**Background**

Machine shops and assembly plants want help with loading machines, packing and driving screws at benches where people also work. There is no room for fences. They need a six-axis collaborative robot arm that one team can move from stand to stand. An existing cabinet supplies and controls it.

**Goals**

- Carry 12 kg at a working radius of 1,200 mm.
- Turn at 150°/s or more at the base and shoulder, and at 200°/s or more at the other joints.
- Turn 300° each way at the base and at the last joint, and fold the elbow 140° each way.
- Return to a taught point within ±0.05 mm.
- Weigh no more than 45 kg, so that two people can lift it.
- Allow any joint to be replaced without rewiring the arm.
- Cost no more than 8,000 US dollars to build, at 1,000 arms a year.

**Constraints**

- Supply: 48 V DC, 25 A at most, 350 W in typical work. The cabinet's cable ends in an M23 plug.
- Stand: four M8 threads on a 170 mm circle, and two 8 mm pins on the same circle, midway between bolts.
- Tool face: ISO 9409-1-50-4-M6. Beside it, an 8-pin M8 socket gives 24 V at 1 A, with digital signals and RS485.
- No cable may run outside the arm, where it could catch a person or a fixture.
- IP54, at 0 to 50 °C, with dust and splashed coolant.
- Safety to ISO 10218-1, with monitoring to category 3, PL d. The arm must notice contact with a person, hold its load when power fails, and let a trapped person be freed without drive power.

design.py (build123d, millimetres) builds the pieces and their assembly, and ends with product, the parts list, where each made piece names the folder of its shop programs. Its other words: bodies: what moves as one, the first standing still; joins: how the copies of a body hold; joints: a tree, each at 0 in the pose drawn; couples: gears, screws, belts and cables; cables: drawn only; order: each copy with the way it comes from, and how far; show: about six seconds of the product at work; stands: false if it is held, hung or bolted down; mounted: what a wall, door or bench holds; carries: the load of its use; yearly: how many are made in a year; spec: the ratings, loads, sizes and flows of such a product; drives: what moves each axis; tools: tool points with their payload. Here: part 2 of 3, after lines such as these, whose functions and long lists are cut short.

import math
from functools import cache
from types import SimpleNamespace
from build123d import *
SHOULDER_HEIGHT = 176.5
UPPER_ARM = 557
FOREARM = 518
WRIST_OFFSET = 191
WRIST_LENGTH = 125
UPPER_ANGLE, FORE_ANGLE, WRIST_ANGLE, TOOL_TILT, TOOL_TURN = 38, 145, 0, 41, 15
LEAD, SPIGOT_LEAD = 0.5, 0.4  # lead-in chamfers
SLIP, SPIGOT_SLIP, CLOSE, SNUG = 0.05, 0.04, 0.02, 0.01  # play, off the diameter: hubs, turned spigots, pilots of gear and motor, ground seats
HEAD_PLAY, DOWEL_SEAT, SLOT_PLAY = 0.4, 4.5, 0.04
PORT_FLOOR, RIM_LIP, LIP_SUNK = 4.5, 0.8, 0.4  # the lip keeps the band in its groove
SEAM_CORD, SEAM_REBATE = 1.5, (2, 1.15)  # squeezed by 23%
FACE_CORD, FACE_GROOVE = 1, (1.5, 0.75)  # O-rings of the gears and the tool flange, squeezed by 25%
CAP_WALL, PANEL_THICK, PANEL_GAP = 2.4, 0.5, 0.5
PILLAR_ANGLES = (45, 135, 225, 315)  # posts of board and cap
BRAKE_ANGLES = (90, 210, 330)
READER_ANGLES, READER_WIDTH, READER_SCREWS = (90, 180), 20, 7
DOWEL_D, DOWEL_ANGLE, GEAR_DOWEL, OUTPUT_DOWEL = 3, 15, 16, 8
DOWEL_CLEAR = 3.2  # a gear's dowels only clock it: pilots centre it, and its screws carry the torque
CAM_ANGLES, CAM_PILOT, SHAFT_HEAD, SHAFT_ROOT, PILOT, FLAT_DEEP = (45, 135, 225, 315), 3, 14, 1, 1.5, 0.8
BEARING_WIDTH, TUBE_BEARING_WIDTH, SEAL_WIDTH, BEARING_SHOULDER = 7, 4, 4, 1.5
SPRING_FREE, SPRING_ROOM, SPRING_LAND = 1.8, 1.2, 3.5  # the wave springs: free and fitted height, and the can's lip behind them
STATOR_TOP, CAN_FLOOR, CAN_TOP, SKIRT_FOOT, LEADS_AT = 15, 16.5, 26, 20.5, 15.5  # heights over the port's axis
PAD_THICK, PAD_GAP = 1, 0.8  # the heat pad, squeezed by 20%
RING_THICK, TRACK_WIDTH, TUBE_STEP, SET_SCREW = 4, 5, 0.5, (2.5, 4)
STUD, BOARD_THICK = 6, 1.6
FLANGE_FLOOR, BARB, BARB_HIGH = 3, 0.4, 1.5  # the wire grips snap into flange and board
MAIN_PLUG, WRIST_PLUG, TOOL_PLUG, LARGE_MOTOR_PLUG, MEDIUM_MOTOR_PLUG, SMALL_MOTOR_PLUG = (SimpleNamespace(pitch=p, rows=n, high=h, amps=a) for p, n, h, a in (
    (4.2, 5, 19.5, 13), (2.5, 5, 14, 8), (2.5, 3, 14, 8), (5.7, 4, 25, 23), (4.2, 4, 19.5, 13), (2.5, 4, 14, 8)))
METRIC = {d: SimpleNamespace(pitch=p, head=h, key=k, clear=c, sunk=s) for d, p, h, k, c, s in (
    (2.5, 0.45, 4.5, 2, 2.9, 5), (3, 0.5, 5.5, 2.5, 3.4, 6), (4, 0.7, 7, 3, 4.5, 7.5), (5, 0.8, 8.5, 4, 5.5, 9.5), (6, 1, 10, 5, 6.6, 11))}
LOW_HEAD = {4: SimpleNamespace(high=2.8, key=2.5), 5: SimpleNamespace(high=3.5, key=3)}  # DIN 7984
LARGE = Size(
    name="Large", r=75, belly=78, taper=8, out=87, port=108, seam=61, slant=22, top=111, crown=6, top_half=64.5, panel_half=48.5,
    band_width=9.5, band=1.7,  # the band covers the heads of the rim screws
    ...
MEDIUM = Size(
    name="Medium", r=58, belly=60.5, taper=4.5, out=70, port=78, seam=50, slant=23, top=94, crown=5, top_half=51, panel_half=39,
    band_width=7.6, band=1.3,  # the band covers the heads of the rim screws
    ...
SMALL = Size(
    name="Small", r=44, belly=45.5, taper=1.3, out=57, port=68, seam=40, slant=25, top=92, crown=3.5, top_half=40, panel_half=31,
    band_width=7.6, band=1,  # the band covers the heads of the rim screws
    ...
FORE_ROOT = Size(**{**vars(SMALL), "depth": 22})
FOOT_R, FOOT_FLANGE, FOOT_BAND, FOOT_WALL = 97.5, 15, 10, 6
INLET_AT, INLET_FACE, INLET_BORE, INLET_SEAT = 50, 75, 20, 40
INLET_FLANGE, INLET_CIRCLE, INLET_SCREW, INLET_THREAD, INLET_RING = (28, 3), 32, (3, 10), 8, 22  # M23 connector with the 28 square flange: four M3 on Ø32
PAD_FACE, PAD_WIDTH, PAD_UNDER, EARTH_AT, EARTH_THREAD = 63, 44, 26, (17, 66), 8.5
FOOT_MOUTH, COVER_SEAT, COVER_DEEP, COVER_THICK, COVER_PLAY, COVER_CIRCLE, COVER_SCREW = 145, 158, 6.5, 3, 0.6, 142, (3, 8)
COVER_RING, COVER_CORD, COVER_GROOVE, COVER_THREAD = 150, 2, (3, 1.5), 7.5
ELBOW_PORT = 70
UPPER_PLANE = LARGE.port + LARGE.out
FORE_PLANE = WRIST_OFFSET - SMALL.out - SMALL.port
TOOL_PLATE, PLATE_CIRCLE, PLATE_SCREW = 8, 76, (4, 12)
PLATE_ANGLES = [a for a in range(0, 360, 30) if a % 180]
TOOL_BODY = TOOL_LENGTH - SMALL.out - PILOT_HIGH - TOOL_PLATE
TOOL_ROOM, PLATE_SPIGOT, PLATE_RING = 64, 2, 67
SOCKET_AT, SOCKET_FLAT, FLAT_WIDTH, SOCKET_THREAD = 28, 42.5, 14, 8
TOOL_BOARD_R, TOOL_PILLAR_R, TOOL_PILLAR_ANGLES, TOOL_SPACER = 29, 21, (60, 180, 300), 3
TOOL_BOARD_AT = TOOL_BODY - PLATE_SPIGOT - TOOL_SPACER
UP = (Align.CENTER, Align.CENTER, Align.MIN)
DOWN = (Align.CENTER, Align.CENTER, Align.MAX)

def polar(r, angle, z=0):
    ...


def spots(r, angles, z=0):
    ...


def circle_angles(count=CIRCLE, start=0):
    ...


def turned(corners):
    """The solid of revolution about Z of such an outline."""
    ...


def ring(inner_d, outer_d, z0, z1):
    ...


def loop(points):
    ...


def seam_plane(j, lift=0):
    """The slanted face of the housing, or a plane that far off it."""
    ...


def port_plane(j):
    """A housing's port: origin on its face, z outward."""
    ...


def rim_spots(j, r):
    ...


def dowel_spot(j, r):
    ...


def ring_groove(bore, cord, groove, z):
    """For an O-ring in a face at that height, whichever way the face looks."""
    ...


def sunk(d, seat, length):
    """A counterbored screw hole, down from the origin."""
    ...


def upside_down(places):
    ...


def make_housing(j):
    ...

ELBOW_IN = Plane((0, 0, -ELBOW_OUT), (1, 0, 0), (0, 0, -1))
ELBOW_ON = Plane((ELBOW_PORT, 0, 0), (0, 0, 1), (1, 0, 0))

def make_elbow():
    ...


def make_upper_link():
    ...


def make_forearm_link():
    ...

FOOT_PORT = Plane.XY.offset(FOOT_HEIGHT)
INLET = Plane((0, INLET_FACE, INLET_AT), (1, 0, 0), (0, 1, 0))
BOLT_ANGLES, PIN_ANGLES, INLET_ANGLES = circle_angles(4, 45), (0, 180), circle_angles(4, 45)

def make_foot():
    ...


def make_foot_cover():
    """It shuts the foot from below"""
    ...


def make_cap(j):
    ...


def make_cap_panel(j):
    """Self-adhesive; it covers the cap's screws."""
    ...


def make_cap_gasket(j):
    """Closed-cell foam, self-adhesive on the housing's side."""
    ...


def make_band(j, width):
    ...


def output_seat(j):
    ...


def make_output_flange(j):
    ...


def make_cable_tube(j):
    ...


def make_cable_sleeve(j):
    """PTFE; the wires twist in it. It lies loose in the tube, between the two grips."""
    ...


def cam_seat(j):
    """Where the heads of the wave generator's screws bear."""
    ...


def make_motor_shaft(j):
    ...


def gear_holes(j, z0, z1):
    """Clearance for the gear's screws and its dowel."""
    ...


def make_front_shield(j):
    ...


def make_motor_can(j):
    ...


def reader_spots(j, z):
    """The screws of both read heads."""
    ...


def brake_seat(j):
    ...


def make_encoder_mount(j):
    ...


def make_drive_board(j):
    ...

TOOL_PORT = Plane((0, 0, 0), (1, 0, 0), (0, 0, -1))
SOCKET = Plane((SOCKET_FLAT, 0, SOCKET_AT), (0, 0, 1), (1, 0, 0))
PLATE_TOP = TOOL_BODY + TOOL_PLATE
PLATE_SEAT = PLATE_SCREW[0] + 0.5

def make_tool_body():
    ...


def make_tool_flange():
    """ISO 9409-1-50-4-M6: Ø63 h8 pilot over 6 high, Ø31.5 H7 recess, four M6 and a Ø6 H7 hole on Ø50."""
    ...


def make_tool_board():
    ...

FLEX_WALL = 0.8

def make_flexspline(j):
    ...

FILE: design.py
def make_circular_spline(j):
    with BuildPart() as part:
        add(turned([(j.flex_d / 2 + 0.05, j.gear_face), (j.spline_d / 2, j.gear_face, 0.3), (j.spline_d / 2, j.ring_face), (j.flex_d / 2 + 0.05, j.ring_face)]))
        with Locations(spots(j.inner_circle / 2, circle_angles(), j.gear_face)):
            Cylinder(METRIC[j.output_screw[0]].clear / 2, j.spline_width, align=UP, mode=Mode.SUBTRACT)
        with Locations(spots(j.inner_circle / 2, [DOWEL_ANGLE], j.gear_face)):
            Cylinder(DOWEL_CLEAR / 2, OUTPUT_DOWEL / 2 + 1, align=UP, mode=Mode.SUBTRACT)
    return part.part


def raceway(j, play):
    """Where the rings of the crossed roller bearing meet."""
    r, middle = j.spline_d / 2 + 0.5 + play, j.ring_face + j.ring_width / 2
    return [(r, j.ring_face), (r, middle - 3), (r + 3, middle), (r, middle + 3), (r, j.hat_face)]


def make_main_bearing_inner(j):
    with BuildPart() as part:
        add(turned([(j.flex_d / 2 + 1, j.ring_face), *raceway(j, 0), (j.flex_d / 2 + 1, j.hat_face)]))
        with Locations(spots(j.inner_circle / 2, circle_angles(), j.ring_face)):
            Cylinder(j.output_screw[0] / 2, j.ring_width - 3, align=UP, mode=Mode.SUBTRACT)
    return part.part


def make_main_bearing_outer(j):
    rim = (j.gear_d - CLOSE) / 2
    with BuildPart() as part:
        add(turned([(rim, j.ring_face), *raceway(j, 0.1), (rim, j.hat_face)]))
        add(gear_holes(j, j.ring_face, j.hat_face)[:-1], mode=Mode.SUBTRACT)
    return part.part


def make_wave_generator(j):
    rim, bore, top = j.flex_d / 2 - FLEX_WALL - 0.05, j.tube[0] / 2 + 1.5, j.cam_face + j.cam_width
    with BuildPart() as part:
        add(turned([(bore, j.cam_face), (rim - 4.5, j.cam_face), (rim - 4.5, j.cam_face + 1), (rim - 1.5, j.cam_face + 1), (rim - 1.5, j.cam_face), (rim, j.cam_face),
                    (rim, top), (j.shaft_head / 2, top, 0.3), (j.shaft_head / 2, j.shaft_face), (bore, j.shaft_face)]))
        with Locations(upside_down(spots(j.cam_circle / 2, CAM_ANGLES, j.cam_face))):
            add(sunk(j.cam_screw[0], cam_seat(j) - j.cam_face, j.cam_width), mode=Mode.SUBTRACT)
    return part.part


def stator_slots(j, z0, z1):
    """Twelve slots between the teeth."""
    r0, r1 = j.stator_bore / 2 + 1.5, j.stator_d / 2 - 4
    with BuildPart(mode=Mode.PRIVATE) as part:
        with BuildSketch(Plane.XY.offset(z0)):
            with PolarLocations(0, 12):
                Polygon(polar(r0, -7), polar(r1, -9), polar(r1, 9), polar(r0, 7), align=None)
        extrude(amount=z1 - z0)
    return part.part


def make_stator(j):
    with BuildPart() as part:
        add(turned([(j.stator_bore / 2, j.stator_face + j.end_turn), (j.stator_d / 2, j.stator_face + j.end_turn), (j.stator_d / 2, j.core_top, 0.3), (j.stator_bore / 2, j.core_top)]))
        add(stator_slots(j, j.stator_face, STATOR_TOP), mode=Mode.SUBTRACT)
    return part.part


def make_winding(j):
    r0, r1, core_foot = j.stator_bore / 2 + 1, j.stator_d / 2 - 2.5, j.stator_face + j.end_turn
    with BuildPart() as part:
        add(stator_slots(j, core_foot, j.core_top))
        add(turned([(r0, j.stator_face, 1), (r1, j.stator_face, 1), (r1, core_foot), (r0, core_foot)]))
        add(turned([(r0, j.core_top), (r1, j.core_top), (r1, STATOR_TOP, 1), (r0, STATOR_TOP, 1)]))
    return part.part


def make_rotor(j):
    rim, core_foot, collar = j.stator_bore / 2 - 0.5, j.stator_face + j.end_turn, j.front[0] / 2 + 1.5
    with BuildPart() as part:
        add(turned([(j.rotor_seat / 2, j.rotor_face, LEAD), (collar, j.rotor_face), (collar, core_foot), (rim, core_foot), (rim, j.core_top), (j.rotor_seat / 2, j.core_top)]))
        with PolarLocations(rim, 10):  # between the magnets
            Box(5, 1.5, 200, mode=Mode.SUBTRACT)
    return part.part


def bearing_split(size):
    return round(size[0] + 0.317 * (size[1] - size[0]), 1)


def ball_track(size, width, play):
    r = bearing_split(size) / 2 + play
    return [(r, 0), (r, width / 2 - 0.8), (r + 0.8, width / 2), (r, width / 2 + 0.8), (r, width)]


def make_bearing_inner(size, width=BEARING_WIDTH):
    with BuildPart() as part:
        add(turned([(size[0] / 2, 0, 0.3), *ball_track(size, width, 0), (size[0] / 2, width, 0.3)]))
    return part.part


def make_bearing_outer(size, width=BEARING_WIDTH):
    with BuildPart() as part:
        add(turned([(size[1] / 2, 0, 0.3), *ball_track(size, width, 0.1), (size[1] / 2, width, 0.3)]))
    return part.part


def spring_size(j):
    return j.rear[1] - 2 * SPRING_LAND, j.rear[1] - 0.5


def make_wave_spring(j):
    """It preloads both motor bearings; drawn at its free height, and so into the rear one and into the can."""
    swing, into = (SPRING_FREE - j.spring_thick) / 2, (SPRING_FREE - SPRING_ROOM) / 2
    rims = [loop([polar(d / 2, a, swing * (1 + math.cos(math.radians(j.spring_waves * a))) - into) for a in circle_angles(12 * j.spring_waves)]).edge() for d in spring_size(j)]
    with BuildPart() as part:
        add(Solid.extrude(Face.make_surface_from_curves(*rims), (0, 0, j.spring_thick)))
    return part.part


@cache
def make_o_ring(bore, cord):
    with BuildPart() as part:
        Torus((bore + cord) / 2, cord / 2)
    return part.part


def make_heat_pad(j):
    with BuildPart() as part:
        Box(*j.heat_pad, PAD_THICK, align=(Align.CENTER, Align.MAX, Align.MIN))
    return part.part


def make_seal(shaft, seat):
    """A lip seal, open toward the grease or the dirt below it."""
    a, b = shaft / 2, seat / 2
    with BuildPart() as part:
        add(turned([(a, 0.6), (a + 0.8, 0.6), (a + 1.4, 3), (b - 1, 3), (b - 1, 0), (b, 0, 0.3), (b, SEAL_WIDTH, 0.3), (a + 0.8, SEAL_WIDTH), (a, 1.2)]))
    return part.part


BRAKE_PLATE, BRAKE_DISC, BRAKE_GAP = 2.5, 3, 0.15  # drawn released
HUB_WALL, SPLINES, SPLINE_WIDTH, SPLINE_DEEP, SPLINE_PLAY = 2.5, 8, 3, 1.2, 0.1


def make_brake(j):
    """Friction plate, spacers, armature and magnet body."""
    armature, bore, rim = CAN_TOP + BRAKE_PLATE + BRAKE_DISC + 2 * BRAKE_GAP, j.brake_seat / 2 + 3.5, j.brake_d / 2
    clear = METRIC[j.brake_screw[0]].clear
    with BuildPart() as part:
        add(turned([(bore, CAN_TOP), (rim, CAN_TOP, 0.3), (rim, CAN_TOP + BRAKE_PLATE), (bore, CAN_TOP + BRAKE_PLATE)]))
        add(turned([(bore, armature), (rim, armature), (rim, armature + 2.5), (rim - 2, armature + 2.5), (rim - 2, armature + 3), (rim, armature + 3),
                    (rim, j.brake_top, 0.3), (bore, j.brake_top)]))
        with Locations(spots(j.brake_r, BRAKE_ANGLES, CAN_TOP)):
            Cylinder(clear / 2 + 1.3, armature - CAN_TOP + 1, align=UP)
            Cylinder(clear / 2, j.brake_height, align=UP, mode=Mode.SUBTRACT)
    return part.part


def splined(j, play):
    """The outline of the brake's hub, or of the disc's bore round it."""
    r = j.brake_seat / 2 + HUB_WALL + play / 2
    with BuildSketch(mode=Mode.PRIVATE) as sketch:
        Circle(r)
        with PolarLocations(r, SPLINES, 180 / SPLINES):
            Rectangle(2 * SPLINE_DEEP, SPLINE_WIDTH - play, mode=Mode.SUBTRACT)
    return sketch.sketch


def make_brake_hub(j):
    """Driven by the shaft's flat, and kept on by the motor ring."""
    with BuildPart() as part:
        with BuildSketch(Plane.XY.offset(CAN_TOP + 1)):
            add(splined(j, 0))
        extrude(amount=j.motor_ring_at - CAN_TOP - 1.1)
        with BuildSketch(Plane.XY.offset(CAN_TOP + 1)):
            Circle(j.brake_seat / 2)
            split(bisect_by=Plane.YZ.offset(j.brake_seat / 2 - FLAT_DEEP + SLIP), keep=Keep.BOTTOM)
        extrude(amount=j.brake_height, mode=Mode.SUBTRACT)
    return part.part


def make_brake_disc(j):
    """It floats on the hub's splines, so that armature and friction plate pinch both of its faces."""
    with BuildPart() as part:
        with BuildSketch(Plane.XY.offset(CAN_TOP + BRAKE_PLATE + BRAKE_GAP)):
            Circle(j.brake_r - 4.5)
            add(splined(j, SPLINE_PLAY), mode=Mode.SUBTRACT)
        extrude(amount=BRAKE_DISC)
    return part.part


def set_screw_plane(j, track):
    """Where a ring's set screw bears, z outward: track 0 is the motor's, 1 the output's."""
    seat, z = ((j.ring_seat, j.motor_ring_at + RING_THICK / 2), (j.tube_seat, j.output_ring_at + 1.7))[track]
    return Plane((-(seat - CLOSE) / 2, 0, z), (0, 0, 1), (-1, 0, 0))


def set_screw_reach(j, track):
    """Length of its tapped hole."""
    return (j.track_d / 2, j.output_track_d / 2 - TRACK_WIDTH)[track] + set_screw_plane(j, track).origin.X


def set_screw_hole(j, track):
    return set_screw_plane(j, track) * Solid.make_cylinder(SET_SCREW[0] / 2, set_screw_reach(j, track) + 1, Plane.XY.offset(-1))


def make_motor_ring(j):
    """It sits on the shaft's last shoulder; its track is on top."""
    with BuildPart() as part:
        add(turned([(j.ring_seat / 2, j.motor_ring_at, 0.3), (j.track_d / 2, j.motor_ring_at), (j.track_d / 2, j.shaft_end), (j.ring_seat / 2, j.shaft_end)]))
        add(set_screw_hole(j, 0), mode=Mode.SUBTRACT)
    return part.part


def make_output_ring(j):
    """Its hub runs in the mount's bearing and stops on its inner ring, which sets the air gap; its track is under its brim."""
    bore, hub, stop, rim = j.tube_seat / 2, (j.tube_bearing[0] - SNUG) / 2, bearing_split(j.tube_bearing) / 2, j.output_track_d / 2
    foot, seat, top = j.tube_bearing_at + 0.2, j.tube_bearing_at + TUBE_BEARING_WIDTH, j.output_ring_at + RING_THICK
    with BuildPart() as part:
        add(turned([(bore, foot, 0.3), (hub, foot, 0.3), (hub, seat), (stop, seat), (stop, j.output_ring_at), (rim - TRACK_WIDTH, j.output_ring_at),
                    (rim - TRACK_WIDTH, top - 1), (rim, top - 1), (rim, top), (bore, top)]))
        add(set_screw_hole(j, 1), mode=Mode.SUBTRACT)
    return part.part


def make_reader(j, track):
    """An encoder's read head, along +x. The motor's looks down through the web, the output's up at its ring's brim."""
    sensor, gap = (j.motor_track_r, j.output_track_r)[track], 0.6
    with BuildPart() as part:
        with BuildSketch():
            Polygon((sensor - 2, -4), (j.brake_r - 3, -READER_WIDTH / 2), (j.brake_r + 3, -READER_WIDTH / 2), (j.brake_r + 3, READER_WIDTH / 2),
                    (j.brake_r - 3, READER_WIDTH / 2), (sensor - 2, 4), align=None)
            with Locations([(j.brake_r, side * READER_SCREWS) for side in (-1, 1)]):
                Circle(METRIC[2.5].clear / 2, mode=Mode.SUBTRACT)
        extrude(amount=BOARD_THICK)
        with Locations((sensor, 0, BOARD_THICK * track)):
            Box(3, 4, (j.web_top - j.shaft_end, j.output_ring_at + RING_THICK - 1 - j.web_top - BOARD_THICK)[track] - gap, align=(DOWN, UP)[track])
        with Locations((j.brake_r + 1, 0, BOARD_THICK)):
            Box(4, 7, 3, align=UP)
    return part.part


@cache
def make_screw(d, length):
    """ISO 4762."""
    m = METRIC[d]
    with BuildPart() as part:
        add(turned([(0, -length), (d / 2, -length, 0.12 * d), (d / 2, 0), (m.head / 2, 0), (m.head / 2, d, 0.1 * d), (0, d)]))
        with BuildSketch(Plane.XY.offset(d)):
            RegularPolygon(m.key / 2, 6, major_radius=False)
        extrude(amount=-0.55 * d, mode=Mode.SUBTRACT)
    return part.part


@cache
def make_low_head_screw(d, length):
    """DIN 7984."""
    r, head = METRIC[d].head / 2, LOW_HEAD[d]
    with BuildPart() as part:
        add(turned([(0, -length), (d / 2, -length, 0.12 * d), (d / 2, 0), (r, 0), (r, head.high, 0.1 * d), (0, head.high)]))
        with BuildSketch(Plane.XY.offset(head.high)):
            RegularPolygon(head.key / 2, 6, major_radius=False)
        extrude(amount=-0.55 * d, mode=Mode.SUBTRACT)
    return part.part


@cache
def make_set_screw(d, length):
    """ISO 4026."""
    with BuildPart() as part:
        add(turned([(0, -length), (d / 2, -length, 0.12 * d), (d / 2, 0), (0, 0)]))
        with BuildSketch():
            RegularPolygon(0.26 * d, 6, major_radius=False)
        extrude(amount=-0.62 * d, mode=Mode.SUBTRACT)
    return part.part


def make_dowel(d, length):
    """ISO 2338."""
    with BuildPart() as part:
        add(turned([(0, 0), (d / 2, 0, 0.1 * d), (d / 2, length, 0.1 * d), (0, length)]))
    return part.part


def make_standoff(length):
    with BuildPart() as part:
        with BuildSketch():
            RegularPolygon(2.75, 6, major_radius=False)
        extrude(amount=length)
        Cylinder(1.5, STUD, align=DOWN)
        with Locations((0, 0, length)):
            Cylinder(1.5, STUD + 1, align=DOWN, mode=Mode.SUBTRACT)
    return part.part


def make_grip(j, hole, wall):
    """A slit grommet that squeezes the wires; its head bears on z = 0, and its barb lies behind the wall."""
    r, bore = hole / 2, j.wire
    with BuildPart() as part:
        add(turned([(bore, 1.5, LEAD), (r + 1, 1.5, LEAD), (r + 1, 0), (r, 0), (r, -wall), (r + BARB, -wall), (r + BARB, -wall - 0.5),
                    (r - BARB, -wall - BARB_HIGH), (bore, -wall - BARB_HIGH, LEAD)]))
    return part.part


def make_plug(plug):
    """A keyed header with its latched plug in it; the rows follow each other along Y."""
    pitch, header = plug.pitch, 0.65 * plug.high
    with BuildPart() as part:
        Box(2 * pitch + 1.2, plug.rows * pitch + 1.2, header, align=UP)
        Box(2 * pitch, plug.rows * pitch, plug.high, align=UP)
        with Locations((-pitch - 0.6, 0, 0.4 * header)):
            Box(2.2, pitch, plug.high - 0.5 * header, align=UP)
        with BuildSketch(Plane.XY.offset(plug.high)):
            with GridLocations(pitch, pitch, 2, plug.rows):
                Rectangle(0.7 * pitch, 0.7 * pitch)
        extrude(amount=-1, mode=Mode.SUBTRACT)
    return part.part


def make_spacer():
    with BuildPart() as part:
        add(ring(2.7, 5, 0, TOOL_SPACER))
    return part.part


def connector_barrel(d, length, pins):
    with BuildPart(mode=Mode.PRIVATE) as part:
        add(turned([(0, 0), (d / 2, 0), (d / 2, length, 0.4), (0.4 * d, length), (0.4 * d, 0.6 * length), (0, 0.6 * length)]))
        with Locations(spots(0.26 * d, circle_angles(pins), 0.6 * length)):
            Cylinder(0.045 * d, 0.3 * length, align=UP)
    return part.part


def make_tool_socket():
    """M8, with a hexagon; it bears on z = 0."""
    with BuildPart() as part:
        Cylinder(SOCKET_THREAD / 2, SOCKET_LENGTH, align=DOWN)
        with BuildSketch():
            RegularPolygon(5, 6, major_radius=False)
        extrude(amount=2.5)
        add(connector_barrel(8, 9, 8))
    return part.part


def make_base_connector():
    """M23; its square flange bears on z = 0, over an O-ring, and its four screws keep it from turning."""
    side, thick = INLET_FLANGE
    with BuildPart() as part:
        with BuildSketch():
            RectangleRounded(side, side, 3)
            with Locations(spots(INLET_CIRCLE / 2, INLET_ANGLES)):
                Circle(METRIC[INLET_SCREW[0]].clear / 2, mode=Mode.SUBTRACT)
        extrude(amount=thick)
        add(connector_barrel(23, 28, 7))
        add(turned([(0, 0), (0, -INLET_LENGTH), (INLET_BORE / 2 - 0.1, -INLET_LENGTH, LEAD), (INLET_BORE / 2 - 0.1, 0)]))
        add(ring_groove(INLET_RING, FACE_CORD, FACE_GROOVE, 0), mode=Mode.SUBTRACT)
    return part.part


LUG_THICK, LUG_REACH = 0.8, 14


def make_earth_lug():
    with BuildPart() as part:
        with BuildSketch():
            Circle(4)
            Rectangle(LUG_REACH, 4, align=(Align.MIN, Align.CENTER))
            Circle(2.15, mode=Mode.SUBTRACT)
        extrude(amount=LUG_THICK)
        with Locations((LUG_REACH - 3, 0, 0)):
            Box(6, 4, 3.5, align=UP)
    return part.part


# ---------------------------------------------------------------- where the joints stand

def way(angle):
    return Vector(math.cos(math.radians(angle)), 0, math.sin(math.radians(angle)))


X, Y, Z = Vector(1, 0, 0), Vector(0, 1, 0), Vector(0, 0, 1)
AT_1 = Z * SHOULDER_HEIGHT
AT_2 = AT_1 - Y * UPPER_PLANE
AT_3 = AT_2 + way(UPPER_ANGLE) * UPPER_ARM
AT_ELBOW = AT_3 + Y * (UPPER_PLANE - FORE_PLANE)
AT_4 = AT_ELBOW + way(FORE_ANGLE) * FOREARM
AT_5 = AT_4 - Y * (WRIST_OFFSET - FORE_PLANE)
AT_6 = AT_5 - way(WRIST_ANGLE) * WRIST_LENGTH
TOOL_WAY = (-Y).rotate(Axis((0, 0, 0), way(WRIST_ANGLE)), TOOL_TILT)
SOCKET_WAY = (-way(WRIST_ANGLE)).rotate(Axis((0, 0, 0), TOOL_WAY), -TOOL_TURN)

UPPER_FRAME = Plane(AT_2 + way(UPPER_ANGLE) * LARGE.port, -Y, way(UPPER_ANGLE))
ELBOW_FRAME = Plane(AT_ELBOW, way(FORE_ANGLE), Y)
FORE_FRAME = Plane(AT_ELBOW + way(FORE_ANGLE) * ELBOW_PORT, Y, way(FORE_ANGLE))
TOOL_FRAME = Plane(AT_6 + TOOL_WAY * SMALL.out, SOCKET_WAY, TOOL_WAY)


def joint(name, size, at, port, cap, mate, housed_in, turns, bent, limit, speed):
    """port, cap: where they point; mate: how the output is clocked; housed_in, turns: the links of housing and output; bent: the pose, from the controller's zero."""
    return SimpleNamespace(name=name, size=size, frame=Plane(at, port, cap), output=Plane(at, mate, cap), link=housed_in, turns=turns,
                           rotor=f"{name} rotor", range=[-limit - bent, limit - bent], speed=speed)


JOINTS = J1, J2, J3, J4, J5, J6 = [
    joint("J1", LARGE, AT_1, -Y, Z, X, "shoulder", "base", 0, 360, 180),
    joint("J2", LARGE, AT_2, way(UPPER_ANGLE), -Y, Z, "upper arm", "shoulder", UPPER_ANGLE - 90, 360, 180),
    joint("J3", MEDIUM, AT_3, -way(UPPER_ANGLE), -Y, way(FORE_ANGLE), "upper arm", "forearm", FORE_ANGLE - UPPER_ANGLE, 160, 223),
    joint("J4", SMALL, AT_4, -way(FORE_ANGLE), Y, way(WRIST_ANGLE), "forearm", "wrist 1", FORE_ANGLE - WRIST_ANGLE - 180, 360, 223),
    joint("J5", SMALL, AT_5, Y, way(WRIST_ANGLE), -TOOL_WAY, "wrist 1", "wrist 2", TOOL_TILT, 360, 223),
    joint("J6", SMALL, AT_6, way(WRIST_ANGLE), -TOOL_WAY, SOCKET_WAY, "wrist 2", "tool", TOOL_TURN, 360, 223)]

# The ten seams: size, the port's frame, its link
SEAMS = {"foot": (LARGE, FOOT_PORT.location, "base"),
         **{J.name: (J.size, J.frame.location * port_plane(J.size).location, J.link) for J in JOINTS},
         "elbow in": (MEDIUM, ELBOW_FRAME.location * ELBOW_IN.location, "forearm"),
         "elbow on": (FORE_ROOT, ELBOW_FRAME.location * ELBOW_ON.location, "forearm"),
         "tool": (SMALL, TOOL_FRAME.location * TOOL_PORT.location, "tool")}

# Where a piece sits in its joint, if not at the origin
SPOTS = {
    "cap panel": lambda j: [Pos(0, 0, j.top - PANEL_THICK)],
    "cap gasket": lambda j: [seam_plane(j).location],
    "flange grip": lambda j: upside_down([Pos(0, 0, j.tube_foot - FLANGE_FLOOR)]),
    "board grip": lambda j: [Pos(0, 0, j.board_top)],
    "port plug": lambda j: [Pos(*j.plugs["port"][1], j.board_top)],
    "tube plug": lambda j: [Pos(*j.plugs["tube"][1], j.board_top)],
    "motor plug": lambda j: [Pos(*j.plugs["motor"][1], j.board_top)],
    "drive board": lambda j: [Pos(0, 0, j.board_at)],
    "heat pad": lambda j: [Pos(0, -j.channel, j.board_at - PAD_GAP)],
    "front bearing": lambda j: [Pos(0, 0, j.front_bearing_at)],
    "rear bearing": lambda j: [Pos(0, 0, CAN_FLOOR)],
    "tube bearing": lambda j: [Pos(0, 0, j.tube_bearing_at)],
    "wave spring": lambda j: [Pos(0, 0, CAN_FLOOR + BEARING_WIDTH)],
    "shaft seal": lambda j: [Pos(0, 0, j.front_bearing_at - SEAL_WIDTH - 0.5)],
    "tube seal": lambda j: [Pos(0, 0, j.shaft_face)],
    "output seal": lambda j: [Pos(0, 0, j.end + LEAD)],
    "spline O-ring": lambda j: [Pos(0, 0, j.gear_face - FACE_GROOVE[1] / 2)],
    "brim O-ring": lambda j: [Pos(0, 0, j.shield_face + FACE_GROOVE[1] / 2)],
    "motor reader": lambda j: [Pos(0, 0, j.web_top) * Rot(0, 0, READER_ANGLES[0])],
    "output reader": lambda j: [Pos(0, 0, j.web_top) * Rot(0, 0, READER_ANGLES[1])],
    "gear screw": lambda j: upside_down(spots(j.outer_circle / 2, circle_angles(), j.ring_face)),
    "output screw": lambda j: upside_down(spots(j.inner_circle / 2, circle_angles(), j.flange_face + output_seat(j))),
    "cam screw": lambda j: upside_down(spots(j.cam_circle / 2, CAM_ANGLES, cam_seat(j))),
    "brake screw": lambda j: spots(j.brake_r, BRAKE_ANGLES, j.web_top - brake_seat(j)),
    "long standoff": lambda j: spots(j.pillar_r, PILLAR_ANGLES, j.board_top),
    "Motor ring screw": lambda j: [set_screw_plane(j, 0).offset(SET_SCREW[1]).location],
    "Output ring screw": lambda j: [set_screw_plane(j, 1).offset(SET_SCREW[1]).location],
    "Reader screw": lambda j: reader_spots(j, j.web_top + BOARD_THICK),
    "Cap screw": lambda j: spots(j.pillar_r, PILLAR_ANGLES, j.cap_seat),
    "Gear dowel": lambda j: spots(j.outer_circle / 2, [DOWEL_ANGLE], j.shield_face - 2),
    "Output dowel": lambda j: spots(j.inner_circle / 2, [DOWEL_ANGLE], j.gear_face - OUTPUT_DOWEL / 2)}

# What moves with what; a capital marks a piece that all three sizes share
PLUGS = ("port plug", "tube plug", "motor plug")
ON_HOUSING = ("housing", "cap", "cap panel", "cap gasket", "motor can", "front shield", "encoder mount", "drive board", "heat pad", "stator", "winding", "flexspline",
              "main bearing outer", "front bearing outer", "rear bearing outer", "tube bearing outer", "wave spring", "shaft seal", "output seal", "brim O-ring", "brake",
              "motor reader", "output reader", "board grip", *PLUGS, "gear screw", "brake screw", "long standoff", "Reader screw", "Cap screw", "Gear dowel")
ON_ROTOR = ("motor shaft", "rotor", "wave generator", "front bearing inner", "rear bearing inner", "tube seal", "brake hub", "brake disc", "motor ring", "cam screw",
            "Motor ring screw")
WITH_FLANGE = ("output flange", "cable tube", "cable sleeve", "flange grip", "circular spline", "main bearing inner", "spline O-ring", "output screw", "Output dowel")
ON_OUTPUT = (*WITH_FLANGE, "tube bearing inner", "output ring", "Output ring screw")


def places(J, what):
    frame = (J.output if what in WITH_FLANGE else J.frame).location
    return [frame * spot for spot in SPOTS.get(what.removesuffix(" inner").removesuffix(" outer"), lambda j: [Location()])(J.size)]


def fitted(size, what, piece):
    """The copies of a piece in all joints of that size, or of any size."""
    return [place * piece for J in JOINTS if size in (J.size, None) for place in places(J, what)]


def copies(J, *pieces):
    names = []
    for what in pieces:
        shared, count = what[0].isupper(), len(places(J, what))
        first = count * [K.name for K in JOINTS if shared or K.size is J.size].index(J.name)
        names += [f"{what if shared else f'{J.size.name} {what}'}-{first + k + 1}" for k in range(count)]
    return names


def seams_of(size):
    return [name for name, seam in SEAMS.items() if seam[0].name == size.name]


def rim_screws(size):
    screw = make_low_head_screw(*size.rim_screw)
    return [SEAMS[name][1] * spot * screw for name in seams_of(size) for spot in rim_spots(size, size.rim_r - size.rim_seat)]


def seam_dowels(size):
    dowel = make_dowel(*size.seam_dowel)
    return [SEAMS[name][1] * dowel_spot(size, size.spigot / 2 - DOWEL_SEAT) * dowel for name in seams_of(size)]


def seam_rings(size):
    return [place * Pos(0, 0, SEAM_REBATE[1] / 2 - j.depth) * make_o_ring(j.seam_ring, SEAM_CORD) for j, place, _ in map(SEAMS.get, seams_of(size))]


def bands(size):
    band = make_band(size, size.band_width)
    return [SEAMS[name][1] * Pos(0, 0, -RIM_LIP) * band for name in seams_of(size) if name != "foot"]


def seam_copies(seam, what):
    size = SEAMS[seam][0]
    count = size.rim_screws if what == "rim screw" else 1
    return [f"{size.name} {what}-{count * seams_of(size).index(seam) + k + 1}" for k in range(count)]


def band_name(seam):
    size = SEAMS[seam][0]
    return "Foot band-1" if seam == "foot" else f"{size.name} band-{[s for s in seams_of(size) if s != 'foot'].index(seam) + 1}"


TOOL_BOARD_PLACE = TOOL_FRAME.location * Pos(0, 0, TOOL_BOARD_AT) * Rot(180, 0, 0)
LUG_PLACE = Pos(*EARTH_AT, PAD_UNDER) * Rot(180, 0, 0) * Rot(0, 0, 90)
INLET_LENGTH, SOCKET_LENGTH = INLET_FACE - PAD_FACE, 10

if __name__ == "__main__":
    assembly = Compound(children=[
        make_foot(),  # Foot-1
        FOOT_PORT.location * Pos(0, 0, -RIM_LIP) * make_band(LARGE, FOOT_BAND),  # Foot band-1
        Pos(0, 0, COVER_DEEP - COVER_THICK) * make_foot_cover(),  # Foot cover-1
        Pos(0, 0, COVER_DEEP + COVER_GROOVE[1] / 2) * make_o_ring(COVER_RING, COVER_CORD),  # Foot O-ring-1
        *[spot * make_screw(*COVER_SCREW) for spot in upside_down(spots(COVER_CIRCLE / 2, BOLT_ANGLES, COVER_DEEP - COVER_THICK))],  # Cover screw
        INLET.location * make_base_connector(),  # Base connector-1
        INLET.location * Pos(0, 0, FACE_GROOVE[1] / 2) * make_o_ring(INLET_RING, FACE_CORD),  # Connector O-ring-1
        *[INLET.location * spot * make_screw(*INLET_SCREW) for spot in spots(INLET_CIRCLE / 2, INLET_ANGLES, INLET_FLANGE[1])],  # Connector screw
        LUG_PLACE * make_earth_lug(),  # Earth lug-1
        LUG_PLACE * Pos(0, 0, LUG_THICK) * make_screw(4, 8),  # Earth screw-1
        UPPER_FRAME.location * make_upper_link(),  # Upper link-1
        ELBOW_FRAME.location * make_elbow(),  # Elbow-1
        FORE_FRAME.location * make_forearm_link(),  # Forearm link-1
        TOOL_FRAME.location * make_tool_body(),  # Tool body-1
        TOOL_FRAME.location * make_tool_flange(),  # Tool flange-1
        TOOL_FRAME.location * Pos(0, 0, TOOL_BODY - FACE_GROOVE[1] / 2) * make_o_ring(PLATE_RING, FACE_CORD),  # Tool O-ring-1
        TOOL_BOARD_PLACE * make_tool_board(),  # Tool board-1
        TOOL_BOARD_PLACE * Pos(0, 0, BOARD_THICK) * make_plug(TOOL_PLUG),  # Tool plug-1
        TOOL_FRAME.location * SOCKET.location * make_tool_socket(),  # Tool socket-1
        *[TOOL_FRAME.location * spot * make_screw(*PLATE_SCREW) for spot in spots(PLATE_CIRCLE / 2, PLATE_ANGLES, PLATE_TOP - PLATE_SEAT)],  # Flange screw
        *[TOOL_BOARD_PLACE * spot * make_spacer() for spot in spots(TOOL_PILLAR_R, TOOL_PILLAR_ANGLES, -TOOL_SPACER)],  # Tool board spacer
        *[TOOL_BOARD_PLACE * spot * make_screw(2.5, 10) for spot in spots(TOOL_PILLAR_R, TOOL_PILLAR_ANGLES, BOARD_THICK)],  # Tool board screw
        *fitted(LARGE, "housing", make_housing(LARGE)),  # Large housing
        *fitted(LARGE, "cap", make_cap(LARGE)),  # Large cap
        *fitted(LARGE, "cap panel", make_cap_panel(LARGE)),  # Large cap panel
        *fitted(LARGE, "cap gasket", make_cap_gasket(LARGE)),  # Large cap gasket
        *fitted(LARGE, "output flange", make_output_flange(LARGE)),  # Large output flange
        *fitted(LARGE, "cable tube", make_cable_tube(LARGE)),  # Large cable tube
        *fitted(LARGE, "cable sleeve", make_cable_sleeve(LARGE)),  # Large cable sleeve
        *fitted(LARGE, "motor shaft", make_motor_shaft(LARGE)),  # Large motor shaft
        *fitted(LARGE, "front shield", make_front_shield(LARGE)),  # Large front shield
        *fitted(LARGE, "motor can", make_motor_can(LARGE)),  # Large motor can
        *fitted(LARGE, "encoder mount", make_encoder_mount(LARGE)),  # Large encoder mount
        *fitted(LARGE, "drive board", make_drive_board(LARGE)),  # Large drive board
        *fitted(LARGE, "flexspline", make_flexspline(LARGE)),  # Large flexspline
        *fitted(LARGE, "circular spline", make_circular_spline(LARGE)),  # Large circular spline
        *fitted(LARGE, "wave generator", make_wave_generator(LARGE)),  # Large wave generator
        *fitted(LARGE, "main bearing outer", make_main_bearing_outer(LARGE)),  # Large main bearing outer
        *fitted(LARGE, "main bearing inner", make_main_bearing_inner(LARGE)),  # Large main bearing inner
        *fitted(LARGE, "stator", make_stator(LARGE)),  # Large stator
        *fitted(LARGE, "winding", make_winding(LARGE)),  # Large winding
        *fitted(LARGE, "rotor", make_rotor(LARGE)),  # Large rotor
        *fitted(LARGE, "front bearing inner", make_bearing_inner(LARGE.front)),  # Large front bearing inner
        *fitted(LARGE, "front bearing outer", make_bearing_outer(LARGE.front)),  # Large front bearing outer
        *fitted(LARGE, "rear bearing inner", make_bearing_inner(LARGE.rear)),  # Large rear bearing inner
        *fitted(LARGE, "rear bearing outer", make_bearing_outer(LARGE.rear)),  # Large rear bearing outer
        *fitted(LARGE, "tube bearing inner", make_bearing_inner(LARGE.tube_bearing, TUBE_BEARING_WIDTH)),  # Large tube bearing inner
        *fitted(LARGE, "tube bearing outer", make_bearing_outer(LARGE.tube_bearing, TUBE_BEARING_WIDTH)),  # Large tube bearing outer
        *fitted(LARGE, "wave spring", make_wave_spring(LARGE)),  # Large wave spring
        *fitted(LARGE, "spline O-ring", make_o_ring(LARGE.spline_ring, FACE_CORD)),  # Large spline O-ring
        *fitted(LARGE, "brim O-ring", make_o_ring(LARGE.brim_ring, FACE_CORD)),  # Large brim O-ring
        *fitted(LARGE, "shaft seal", make_seal(LARGE.seal_track, LARGE.seal_d)),  # Large shaft seal
        *fitted(LARGE, "tube seal", make_seal(LARGE.tube[0], LARGE.tube_seal)),  # Large tube seal
        *fitted(LARGE, "output seal", make_seal(LARGE.output_seal, LARGE.gear_d)),  # Large output seal
        *fitted(LARGE, "brake", make_brake(LARGE)),  # Large brake
        *fitted(LARGE, "brake hub", make_brake_hub(LARGE)),  # Large brake hub
        *fitted(LARGE, "brake disc", make_brake_disc(LARGE)),  # Large brake disc
        *fitted(LARGE, "motor ring", make_motor_ring(LARGE)),  # Large motor ring
        *fitted(LARGE, "output ring", make_output_ring(LARGE)),  # Large output ring
        *fitted(LARGE, "motor reader", make_reader(LARGE, 0)),  # Large motor reader
        *fitted(LARGE, "output reader", make_reader(LARGE, 1)),  # Large output reader
        *fitted(LARGE, "heat pad", make_heat_pad(LARGE)),  # Large heat pad
        *fitted(LARGE, "flange grip", make_grip(LARGE, LARGE.flange_hole, FLANGE_FLOOR)),  # Large flange grip
        *fitted(LARGE, "board grip", make_grip(LARGE, LARGE.board_hole, BOARD_THICK)),  # Large board grip
        *fitted(LARGE, "port plug", make_plug(LARGE.plugs["port"][0])),  # Large port plug
        *fitted(LARGE, "tube plug", make_plug(LARGE.plugs["tube"][0])),  # Large tube plug
        *fitted(LARGE, "motor plug", make_plug(LARGE.plugs["motor"][0])),  # Large motor plug
        *fitted(LARGE, "gear screw", make_screw(*LARGE.gear_screw)),  # Large gear screw
        *fitted(LARGE, "output screw", make_screw(*LARGE.output_screw)),  # Large output screw
        *fitted(LARGE, "cam screw", make_screw(*LARGE.cam_screw)),  # Large cam screw
        *fitted(LARGE, "brake screw", make_screw(*LARGE.brake_screw)),  # Large brake screw
        *fitted(LARGE, "long standoff", make_standoff(LARGE.long_standoff)),  # Large long standoff
        *rim_screws(LARGE),  # Large rim screw
        *seam_dowels(LARGE),  # Large seam dowel
        *seam_rings(LARGE),  # Large seam O-ring
        *bands(LARGE),  # Large band
        *fitted(MEDIUM, "housing", make_housing(MEDIUM)),  # Medium housing
        *fitted(MEDIUM, "cap", make_cap(MEDIUM)),  # Medium cap
        *fitted(MEDIUM, "cap panel", make_cap_panel(MEDIUM)),  # Medium cap panel
        *fitted(MEDIUM, "cap gasket", make_cap_gasket(MEDIUM)),  # Medium cap gasket
        *fitted(MEDIUM, "output flange", make_output_flange(MEDIUM)),  # Medium output flange
        *fitted(MEDIUM, "cable tube", make_cable_tube(MEDIUM)),  # Medium cable tube
        *fitted(MEDIUM, "cable sleeve", make_cable_sleeve(MEDIUM)),  # Medium cable sleeve
        *fitted(MEDIUM, "motor shaft", make_motor_shaft(MEDIUM)),  # Medium motor shaft
        *fitted(MEDIUM, "front shield", make_front_shield(MEDIUM)),  # Medium front shield
        *fitted(MEDIUM, "motor can", make_motor_can(MEDIUM)),  # Medium motor can
        *fitted(MEDIUM, "encoder mount", make_encoder_mount(MEDIUM)),  # Medium encoder mount
        *fitted(MEDIUM, "drive board", make_drive_board(MEDIUM)),  # Medium drive board
        *fitted(MEDIUM, "flexspline", make_flexspline(MEDIUM)),  # Medium flexspline
        *fitted(MEDIUM, "circular spline", make_circular_spline(MEDIUM)),  # Medium circular spline
        *fitted(MEDIUM, "wave generator", make_wave_generator(MEDIUM)),  # Medium wave generator
        *fitted(MEDIUM, "main bearing outer", make_main_bearing_outer(MEDIUM)),  # Medium main bearing outer
        *fitted(MEDIUM, "main bearing inner", make_main_bearing_inner(MEDIUM)),  # Medium main bearing inner
        *fitted(MEDIUM, "stator", make_stator(MEDIUM)),  # Medium stator
        *fitted(MEDIUM, "winding", make_winding(MEDIUM)),  # Medium winding
        *fitted(MEDIUM, "rotor", make_rotor(MEDIUM)),  # Medium rotor
        *fitted(MEDIUM, "front bearing inner", make_bearing_inner(MEDIUM.front)),  # Medium front bearing inner
        *fitted(MEDIUM, "front bearing outer", make_bearing_outer(MEDIUM.front)),  # Medium front bearing outer
        *fitted(MEDIUM, "rear bearing inner", make_bearing_inner(MEDIUM.rear)),  # Medium rear bearing inner
        *fitted(MEDIUM, "rear bearing outer", make_bearing_outer(MEDIUM.rear)),  # Medium rear bearing outer
        *fitted(MEDIUM, "tube bearing inner", make_bearing_inner(MEDIUM.tube_bearing, TUBE_BEARING_WIDTH)),  # Medium tube bearing inner
        *fitted(MEDIUM, "tube bearing outer", make_bearing_outer(MEDIUM.tube_bearing, TUBE_BEARING_WIDTH)),  # Medium tube bearing outer
        *fitted(MEDIUM, "wave spring", make_wave_spring(MEDIUM)),  # Medium wave spring
        *fitted(MEDIUM, "spline O-ring", make_o_ring(MEDIUM.spline_ring, FACE_CORD)),  # Medium spline O-ring
        *fitted(MEDIUM, "brim O-ring", make_o_ring(MEDIUM.brim_ring, FACE_CORD)),  # Medium brim O-ring
        *fitted(MEDIUM, "shaft seal", make_seal(MEDIUM.seal_track, MEDIUM.seal_d)),  # Medium shaft seal
        *fitted(MEDIUM, "tube seal", make_seal(MEDIUM.tube[0], MEDIUM.tube_seal)),  # Medium tube seal
        *fitted(MEDIUM, "output seal", make_seal(MEDIUM.output_seal, MEDIUM.gear_d)),  # Medium output seal
        *fitted(MEDIUM, "brake", make_brake(MEDIUM)),  # Medium brake
        *fitted(MEDIUM, "brake hub", make_brake_hub(MEDIUM)),  # Medium brake hub
        *fitted(MEDIUM, "brake disc", make_brake_disc(MEDIUM)),  # Medium brake disc
        *fitted(MEDIUM, "motor ring", make_motor_ring(MEDIUM)),  # Medium motor ring
        *fitted(MEDIUM, "output ring", make_output_ring(MEDIUM)),  # Medium output ring
        *fitted(MEDIUM, "motor reader", make_reader(MEDIUM, 0)),  # Medium motor reader
        *fitted(MEDIUM, "output reader", make_reader(MEDIUM, 1)),  # Medium output reader
        *fitted(MEDIUM, "heat pad", make_heat_pad(MEDIUM)),  # Medium heat pad
        *fitted(MEDIUM, "flange grip", make_grip(MEDIUM, MEDIUM.flange_hole, FLANGE_FLOOR)),  # Medium flange grip
        *fitted(MEDIUM, "board grip", make_grip(MEDIUM, MEDIUM.board_hole, BOARD_THICK)),  # Medium board grip
        *fitted(MEDIUM, "port plug", make_plug(MEDIUM.plugs["port"][0])),  # Medium port plug
        *fitted(MEDIUM, "tube plug", make_plug(MEDIUM.plugs["tube"][0])),  # Medium tube plug
        *fitted(MEDIUM, "motor plug", make_plug(MEDIUM.plugs["motor"][0])),  # Medium motor plug
        *fitted(MEDIUM, "gear screw", make_screw(*MEDIUM.gear_screw)),  # Medium gear screw
        *fitted(MEDIUM, "output screw", make_screw(*MEDIUM.output_screw)),  # Medium output screw
        *fitted(MEDIUM, "cam screw", make_screw(*MEDIUM.cam_screw)),  # Medium cam screw
        *fitted(MEDIUM, "brake screw", make_screw(*MEDIUM.brake_screw)),  # Medium brake screw
        *fitted(MEDIUM, "long standoff", make_standoff(MEDIUM.long_standoff)),  # Medium long standoff
        *rim_screws(MEDIUM),  # Medium rim screw
        *seam_dowels(MEDIUM),  # Medium seam dowel
        *seam_rings(MEDIUM),  # Medium seam O-ring
        *bands(MEDIUM),  # Medium band
        *fitted(SMALL, "housing", make_housing(SMALL)),  # Small housing
        *fitted(SMALL, "cap", make_cap(SMALL)),  # Small cap
        *fitted(SMALL, "cap panel", make_cap_panel(SMALL)),  # Small cap panel
        *fitted(SMALL, "cap gasket", make_cap_gasket(SMALL)),  # Small cap gasket
        *fitted(SMALL, "output flange", make_output_flange(SMALL)),  # Small output flange
        *fitted(SMALL, "cable tube", make_cable_tube(SMALL)),  # Small cable tube
        *fitted(SMALL, "cable sleeve", make_cable_sleeve(SMALL)),  # Small cable sleeve
        *fitted(SMALL, "motor shaft", make_motor_shaft(SMALL)),  # Small motor shaft
        *fitted(SMALL, "front shield", make_front_shield(SMALL)),  # Small front shield
        *fitted(SMALL, "motor can", make_motor_can(SMALL)),  # Small motor can
        *fitted(SMALL, "encoder mount", make_encoder_mount(SMALL)),  # Small encoder mount
        *fitted(SMALL, "drive board", make_drive_board(SMALL)),  # Small drive board
        *fitted(SMALL, "flexspline", make_flexspline(SMALL)),  # Small flexspline
        *fitted(SMALL, "circular spline", make_circular_spline(SMALL)),  # Small circular spline
        *fitted(SMALL, "wave generator", make_wave_generator(SMALL)),  # Small wave generator
        *fitted(SMALL, "main bearing outer", make_main_bearing_outer(SMALL)),  # Small main bearing outer
        *fitted(SMALL, "main bearing inner", make_main_bearing_inner(SMALL)),  # Small main bearing inner
        *fitted(SMALL, "stator", make_stator(SMALL)),  # Small stator
        *fitted(SMALL, "winding", make_winding(SMALL)),  # Small winding
        *fitted(SMALL, "rotor", make_rotor(SMALL)),  # Small rotor
        *fitted(SMALL, "front bearing inner", make_bearing_inner(SMALL.front)),  # Small front bearing inner
        *fitted(SMALL, "front bearing outer", make_bearing_outer(SMALL.front)),  # Small front bearing outer
        *fitted(SMALL, "rear bearing inner", make_bearing_inner(SMALL.rear)),  # Small rear bearing inner
        *fitted(SMALL, "rear bearing outer", make_bearing_outer(SMALL.rear)),  # Small rear bearing outer
        *fitted(SMALL, "tube bearing inner", make_bearing_inner(SMALL.tube_bearing, TUBE_BEARING_WIDTH)),  # Small tube bearing inner
        *fitted(SMALL, "tube bearing outer", make_bearing_outer(SMALL.tube_bearing, TUBE_BEARING_WIDTH)),  # Small tube bearing outer
        *fitted(SMALL, "wave spring", make_wave_spring(SMALL)),  # Small wave spring
        *fitted(SMALL, "spline O-ring", make_o_ring(SMALL.spline_ring, FACE_CORD)),  # Small spline O-ring
        *fitted(SMALL, "brim O-ring", make_o_ring(SMALL.brim_ring, FACE_CORD)),  # Small brim O-ring
        *fitted(SMALL, "shaft seal", make_seal(SMALL.seal_track, SMALL.seal_d)),  # Small shaft seal
        *fitted(SMALL, "tube seal", make_seal(SMALL.tube[0], SMALL.tube_seal)),  # Small tube seal
        *fitted(SMALL, "output seal", make_seal(SMALL.output_seal, SMALL.gear_d)),  # Small output seal
        *fitted(SMALL, "brake", make_brake(SMALL)),  # Small brake
        *fitted(SMALL, "brake hub", make_brake_hub(SMALL)),  # Small brake hub
        *fitted(SMALL, "brake disc", make_brake_disc(SMALL)),  # Small brake disc
        *fitted(SMALL, "motor ring", make_motor_ring(SMALL)),  # Small motor ring
        *fitted(SMALL, "output ring", make_output_ring(SMALL)),  # Small output ring
        *fitted(SMALL, "motor reader", make_reader(SMALL, 0)),  # Small motor reader
        *fitted(SMALL, "output reader", make_reader(SMALL, 1)),  # Small output reader
        *fitted(SMALL, "heat pad", make_heat_pad(SMALL)),  # Small heat pad
        *fitted(SMALL, "flange grip", make_grip(SMALL, SMALL.flange_hole, FLANGE_FLOOR)),  # Small flange grip
        *fitted(SMALL, "board grip", make_grip(SMALL, SMALL.board_hole, BOARD_THICK)),  # Small board grip
        *fitted(SMALL, "port plug", make_plug(SMALL.plugs["port"][0])),  # Small port plug
        *fitted(SMALL, "tube plug", make_plug(SMALL.plugs["tube"][0])),  # Small tube plug
        *fitted(SMALL, "motor plug", make_plug(SMALL.plugs["motor"][0])),  # Small motor plug
        *fitted(SMALL, "gear screw", make_screw(*SMALL.gear_screw)),  # Small gear screw
        *fitted(SMALL, "output screw", make_screw(*SMALL.output_screw)),  # Small output screw
        *fitted(SMALL, "cam screw", make_screw(*SMALL.cam_screw)),  # Small cam screw
        *fitted(SMALL, "brake screw", make_screw(*SMALL.brake_screw)),  # Small brake screw
        *fitted(SMALL, "long standoff", make_standoff(SMALL.long_standoff)),  # Small long standoff
        *rim_screws(SMALL),  # Small rim screw
        *seam_dowels(SMALL),  # Small seam dowel
        *seam_rings(SMALL),  # Small seam O-ring
        *bands(SMALL),  # Small band
        *fitted(None, "Motor ring screw", make_set_screw(*SET_SCREW)),  # Motor ring screw
        *fitted(None, "Output ring screw", make_set_screw(*SET_SCREW)),  # Output ring screw
        *fitted(None, "Reader screw", make_screw(2.5, 6)),  # Reader screw
        *fitted(None, "Cap screw", make_screw(3, 8)),  # Cap screw
        *fitted(None, "Gear dowel", make_dowel(DOWEL_D, GEAR_DOWEL)),  # Gear dowel
        *fitted(None, "Output dowel", make_dowel(DOWEL_D, OUTPUT_DOWEL)),  # Output dowel
    ])


# ---------------------------------------------------------------- the product

def made(material, finish):
    return {"material": material, "finish": finish}


def bought(name, grams=None, finish="steel", material="steel", **more):
    return {"bought": name, "finish": finish, "material": material, **({"grams": grams} if grams else {}), **more}


def cap_screw(d, length, standard="ISO4762"):
    # Class 12.9, with a locking and sealing patch on the thread
    return {"bought": f"{standard} M{d}x{length}", "finish": "blackened steel"}


def thread(male, d, pitch, start, end):
    return {"male": male, "d": d, "pitch": pitch, "from": list(start), "to": list(end)}


def low_head_screw(d, length):
    # With a locking patch on the thread
    return bought(f"low head socket cap screw DIN 7984 M{d} x {length}, class 10.9", finish="blackened steel", threads=[thread(True, d, METRIC[d].pitch, (0, 0, 0), (0, 0, -length))])


def standoff(length):
    return bought(f"hex standoff M3 x {length}, 5.5 across flats, male-female", finish="zinc steel",
                  threads=[thread(True, 3, 0.5, (0, 0, 0), (0, 0, -STUD)), thread(False, 3, 0.5, (0, 0, length), (0, 0, length - STUD - 1))])


def bearing(size, width=BEARING_WIDTH):
    listed = size[0] <= 25 and width == BEARING_WIDTH
    return {"bought": f"BEARING {size[2]}"} if listed else bought(f"deep groove ball bearing {size[2]}-2RS, {size[0]} x {size[1]} x {width}")


def o_ring(bore, cord):
    return bought(f"ORING {bore:g}x{cord:g}", None, "black rubber", "rubber NBR")


GREY, BLUE, SATIN, BLACK = "#77797b paint", "#89c4ec plastic", "aluminium", "black rubber"
CASTING, BAR, SHEET = "aluminium A356", "aluminium 6061-T6", "aluminium 5052-H32"  # the castings are heat treated to T6


def plug(kind):
    # Only the header is soldered; the harness's plug latches into it and is drawn as one piece with it
    return bought(f"keyed 2 x {kind.rows} header and latching plug, {kind.pitch} mm pitch, {kind.amps} A a pin", None, "#e8e4d8 plastic", "PA6")


def encoder_ring(j, track, name):
    at = set_screw_plane(j, track)
    hole = thread(False, SET_SCREW[0], METRIC[SET_SCREW[0]].pitch, at.offset(set_screw_reach(j, track)).origin, at.origin)
    return bought(name, None, "dark grey paint", "aluminium", threads=[hole])


def joint_pieces(j):
    g, d = j.grams, j.output_screw[0]
    gear = f"strain wave reducer, hat type, size {j.gear}, {j.ratio}:1, with sealed crossed roller bearing"
    motor = f"frameless servo motor {j.stator_d} mm, 10 poles, 48 V, {j.motor}, with thermistor"
    brake = f"spring-applied disc brake {j.brake_d} mm, 48 V {j.brake_watts} W, {j.brake_nm} Nm, with splined hub"
    spring = "wave spring washer {:g} x {:g} x {:g}".format(*spring_size(j), j.spring_thick) + f", {j.spring_waves} waves, {SPRING_FREE} free, {j.preload} N at {SPRING_ROOM}, for bearing preload"
    tapped_ring = [thread(False, d, METRIC[d].pitch, polar(j.inner_circle / 2, a, j.ring_face), polar(j.inner_circle / 2, a, j.hat_face - 3)) for a in circle_angles()]
    pieces = {
        "housing": made(CASTING, GREY), "cap": made("ABS", BLUE), "cap panel": made("ABS", BLUE), "cap gasket": made("foam", "#89c4ec rubber"),
        "band": made("rubber NBR", BLACK), "output flange": made(BAR, SATIN), "cable tube": made("stainless steel 304", "stainless steel"),
        "motor shaft": made("alloy steel 42CrMo4", "blackened steel"), "front shield": made(BAR, SATIN), "motor can": made(BAR, SATIN),
        "encoder mount": made(BAR, SATIN), "cable sleeve": made("PTFE", "white plastic"), "drive board": made("FR4", "green plastic"),
        "flexspline": bought(gear, g["flexspline"]), "circular spline": bought(gear, g["spline"]), "wave generator": bought(gear, g["cam"]),
        "main bearing outer": bought(gear, g["outer"]), "main bearing inner": bought(gear, g["inner"], threads=tapped_ring),
        "stator": bought(motor, g["stator"], "blackened steel"), "winding": bought(motor, g["winding"], "copper", "copper"),
        "rotor": bought(motor, g["rotor"]),
        "brake": bought(brake, g["brake"], "zinc steel"), "brake disc": bought(brake, g["disc"], "blackened steel"), "brake hub": bought(brake, g["hub"]),
        "front bearing inner": bearing(j.front), "front bearing outer": bearing(j.front), "rear bearing inner": bearing(j.rear), "rear bearing outer": bearing(j.rear),
        "tube bearing inner": bearing(j.tube_bearing, TUBE_BEARING_WIDTH), "tube bearing outer": bearing(j.tube_bearing, TUBE_BEARING_WIDTH),
        "wave spring": bought(spring, material="spring steel", flexible=True),
        "spline O-ring": o_ring(j.spline_ring, FACE_CORD), "brim O-ring": o_ring(j.brim_ring, FACE_CORD), "seam O-ring": o_ring(j.seam_ring, SEAM_CORD),
        "heat pad": bought("insulating thermal gap pad {} x {} x {}, 3 W/mK".format(*j.heat_pad, PAD_THICK), None, "#c9a0b4 rubber", "silicone"),
        "shaft seal": bought(f"shaft seal {j.seal_track:g} x {j.seal_d} x {SEAL_WIDTH}", None, BLACK, "rubber NBR"),
        "tube seal": bought(f"shaft seal {j.tube[0]} x {j.tube_seal} x {SEAL_WIDTH}", None, BLACK, "rubber NBR"),
        "output seal": bought(f"shaft seal {j.output_seal} x {j.gear_d} x {SEAL_WIDTH}", None, BLACK, "rubber NBR"),
        "motor ring": encoder_ring(j, 0, f"magnetic encoder ring {j.track_d} mm on a set screw hub, 17 bit"),
        "output ring": encoder_ring(j, 1, f"magnetic encoder ring {j.output_track_d} mm on a set screw hub, absolute, 20 bit"),
        "motor reader": bought(f"encoder read head 3.3 V, 17 bit, BiSS-C, for a {j.track_d} mm ring", 5, "green plastic", "FR4"),
        "output reader": bought(f"encoder read head 3.3 V, absolute 20 bit with non-volatile turn counter, BiSS-C, for a {j.output_track_d} mm ring", 5, "green plastic", "FR4"),
        **{f"{where} plug": plug(kind) for where, (kind, _) in j.plugs.items()},
        "flange grip": bought(f"slit strain relief grommet for a {j.flange_hole} mm hole in a {FLANGE_FLOOR} mm wall", None, BLACK, "rubber NBR"),
        "board grip": bought(f"slit strain relief grommet for a {j.board_hole} mm hole in a {BOARD_THICK} mm wall", None, BLACK, "rubber NBR"),
        "seam dowel": {"bought": "ISO2338 {}x{}".format(*j.seam_dowel)}, "rim screw": low_head_screw(*j.rim_screw),
        "gear screw": cap_screw(*j.gear_screw), "output screw": cap_screw(*j.output_screw), "cam screw": cap_screw(*j.cam_screw),
        "brake screw": cap_screw(*j.brake_screw), "long standoff": standoff(j.long_standoff)}
    return {f"{j.name} {what}": piece for what, piece in pieces.items()}


PIECES = {
    "Foot": made(CASTING, SATIN), "Foot band": made("rubber NBR", BLACK), "Upper link": made(CASTING, SATIN), "Elbow": made(CASTING, GREY),
    "Forearm link": made(CASTING, SATIN), "Tool body": made(BAR, SATIN), "Tool flange": made(BAR, SATIN), "Tool board": made("FR4", "green plastic"),
    **joint_pieces(LARGE), **joint_pieces(MEDIUM), **joint_pieces(SMALL),
    "Foot cover": made(SHEET, SATIN), "Foot O-ring": o_ring(COVER_RING, COVER_CORD), "Cover screw": cap_screw(*COVER_SCREW), "Tool O-ring": o_ring(PLATE_RING, FACE_CORD),
    "Motor ring screw": cap_screw(*SET_SCREW, "ISO4026"), "Output ring screw": cap_screw(*SET_SCREW, "ISO4026"), "Reader screw": cap_screw(2.5, 6), "Cap screw": cap_screw(3, 8),
    "Gear dowel": {"bought": f"ISO2338 {DOWEL_D}x{GEAR_DOWEL}"}, "Output dowel": {"bought": f"ISO2338 {DOWEL_D}x{OUTPUT_DOWEL}"},
    "Flange screw": cap_screw(*PLATE_SCREW), "Tool board screw": cap_screw(2.5, 10), "Earth screw": cap_screw(4, 8),
    "Tool board spacer": bought(f"spacer 2.7 x 5 x {TOOL_SPACER}", finish="brass", material="brass"),
    "Tool plug": plug(TOOL_PLUG), "Earth lug": bought("ring terminal M4, 1.5 mm2", finish="zinc steel", material="copper"),
    "Base connector": bought(f"M23 panel connector with {INLET_FLANGE[0]} mm square flange, 48 V 30 A, 3 power and 4 signal pins", 70, "chrome", "brass"),
    "Connector O-ring": o_ring(INLET_RING, FACE_CORD), "Connector screw": cap_screw(*INLET_SCREW),
    "Tool socket": bought("M8 panel connector, 8 pins, 24 V 1.5 A", 6, "chrome", "brass", threads=[thread(True, SOCKET_THREAD, 1, (0, 0, 0), (0, 0, -SOCKET_LENGTH))])}
for name, piece in PIECES.items():
    if "bought" not in piece:
        piece["folder"] = name.lower().replace(" ", "_")


def numbered(name, count):
    return [f"{name}-{k + 1}" for k in range(count)]


BODIES = {"base": ["Foot-1", "Base connector-1", "Earth lug-1", "Earth screw-1", "Foot cover-1", "Foot O-ring-1", *numbered("Cover screw", len(BOLT_ANGLES)),
                   "Connector O-ring-1", *numbered("Connector screw", len(INLET_ANGLES))],
          "shoulder": [], "upper arm": ["Upper link-1"], "forearm": ["Elbow-1", "Forearm link-1"], "wrist 1": [], "wrist 2": [],
          "tool": ["Tool body-1", "Tool flange-1", "Tool board-1", "Tool plug-1", "Tool socket-1", "Tool O-ring-1", *numbered("Flange screw", len(PLATE_ANGLES)),
                   *numbered("Tool board screw", 3), *numbered("Tool board spacer", 3)]}
for J in JOINTS:
    BODIES[J.link] += copies(J, *ON_HOUSING)
    BODIES[J.turns] += copies(J, *ON_OUTPUT)
    BODIES[J.rotor] = copies(J, *ON_ROTOR)
for name, (size, place, link) in SEAMS.items():
    BODIES[link] += [*seam_copies(name, "rim screw"), *seam_copies(name, "seam dowel"), *seam_copies(name, "seam O-ring"), band_name(name)]

JOINS = [[*copies(J, a, b), how] for J in JOINTS for a, b, how in (
    ("stator", "motor can", "glue"), ("rotor", "motor shaft", "glue"), ("front bearing outer", "front shield", "glue"), ("tube bearing outer", "encoder mount", "glue"),
    ("cap panel", "cap", "glue"), ("cap gasket", "housing", "glue"), ("heat pad", "encoder mount", "glue"),
    ("front bearing inner", "motor shaft", "press"), ("rear bearing inner", "motor shaft", "press"),
    ("cable tube", "output flange", "press"), ("shaft seal", "front shield", "press"), ("tube seal", "motor shaft", "press"), ("output seal", "housing", "press"),
    ("flange grip", "output flange", "snap"), ("board grip", "drive board", "snap"),
    ("Gear dowel", "housing", "press"), ("Output dowel", "output flange", "press"), *((what, "drive board", "solder") for what in PLUGS))]
JOINS += [["Tool plug-1", "Tool board-1", "solder"], ["Forearm link-1", "Elbow-1", "glue"]]

# The seam that each joint's output enters, and the spigot of each seam
OUTPUT_SEAMS = {"J1": "foot", "J2": "J1", "J3": "elbow in", "J4": "J5", "J5": "J6", "J6": "tool"}
SPIGOTS = {**{OUTPUT_SEAMS[J.name]: copies(J, "output flange")[0] for J in JOINTS}, "J2": "Upper link-1", "J3": "Upper link-1", "elbow on": "Forearm link-1", "J4": "Forearm link-1"}
JOINS += [[*seam_copies(seam, "seam dowel"), spigot, "press"] for seam, spigot in SPIGOTS.items()]


def hinges(J):
    """J1 and J2 carry their own housings; the others turn their outputs. With the flexspline held, the rotor makes one turn more than the gear's ratio for one of the output."""
    carried = J.name in ("J1", "J2")
    line = {"type": "hinge", "at": list(J.frame.origin), "axis": list(J.frame.z_dir)}
    on, moves = (J.turns, J.link) if carried else (J.link, J.turns)
    return ([{"name": J.name, "on": on, "moves": moves, "range": J.range, **line}, {"name": J.rotor, "on": J.link, "moves": J.rotor, **line}],
            {"follows": J.rotor, "drive": J.name, "ratio": (J.size.ratio + 1) * (-1 if carried else 1), "unit": True,
             "between": copies(J, "wave generator", "flexspline" if carried else "circular spline")})


# Order of assembly

def put(names, way=None, travel=0):
    return {"put": names, **({"from": list(way), "travel": travel} if way else {})}


def spigot_steps(seam):
    """A spigot's dowel and O-ring."""
    size, place, _ = SEAMS[seam]
    return [put(seam_copies(seam, "seam dowel"), Plane(place * dowel_spot(size, size.r)).z_dir, 10), put(seam_copies(seam, "seam O-ring"), -Plane(place).z_dir, 10)]
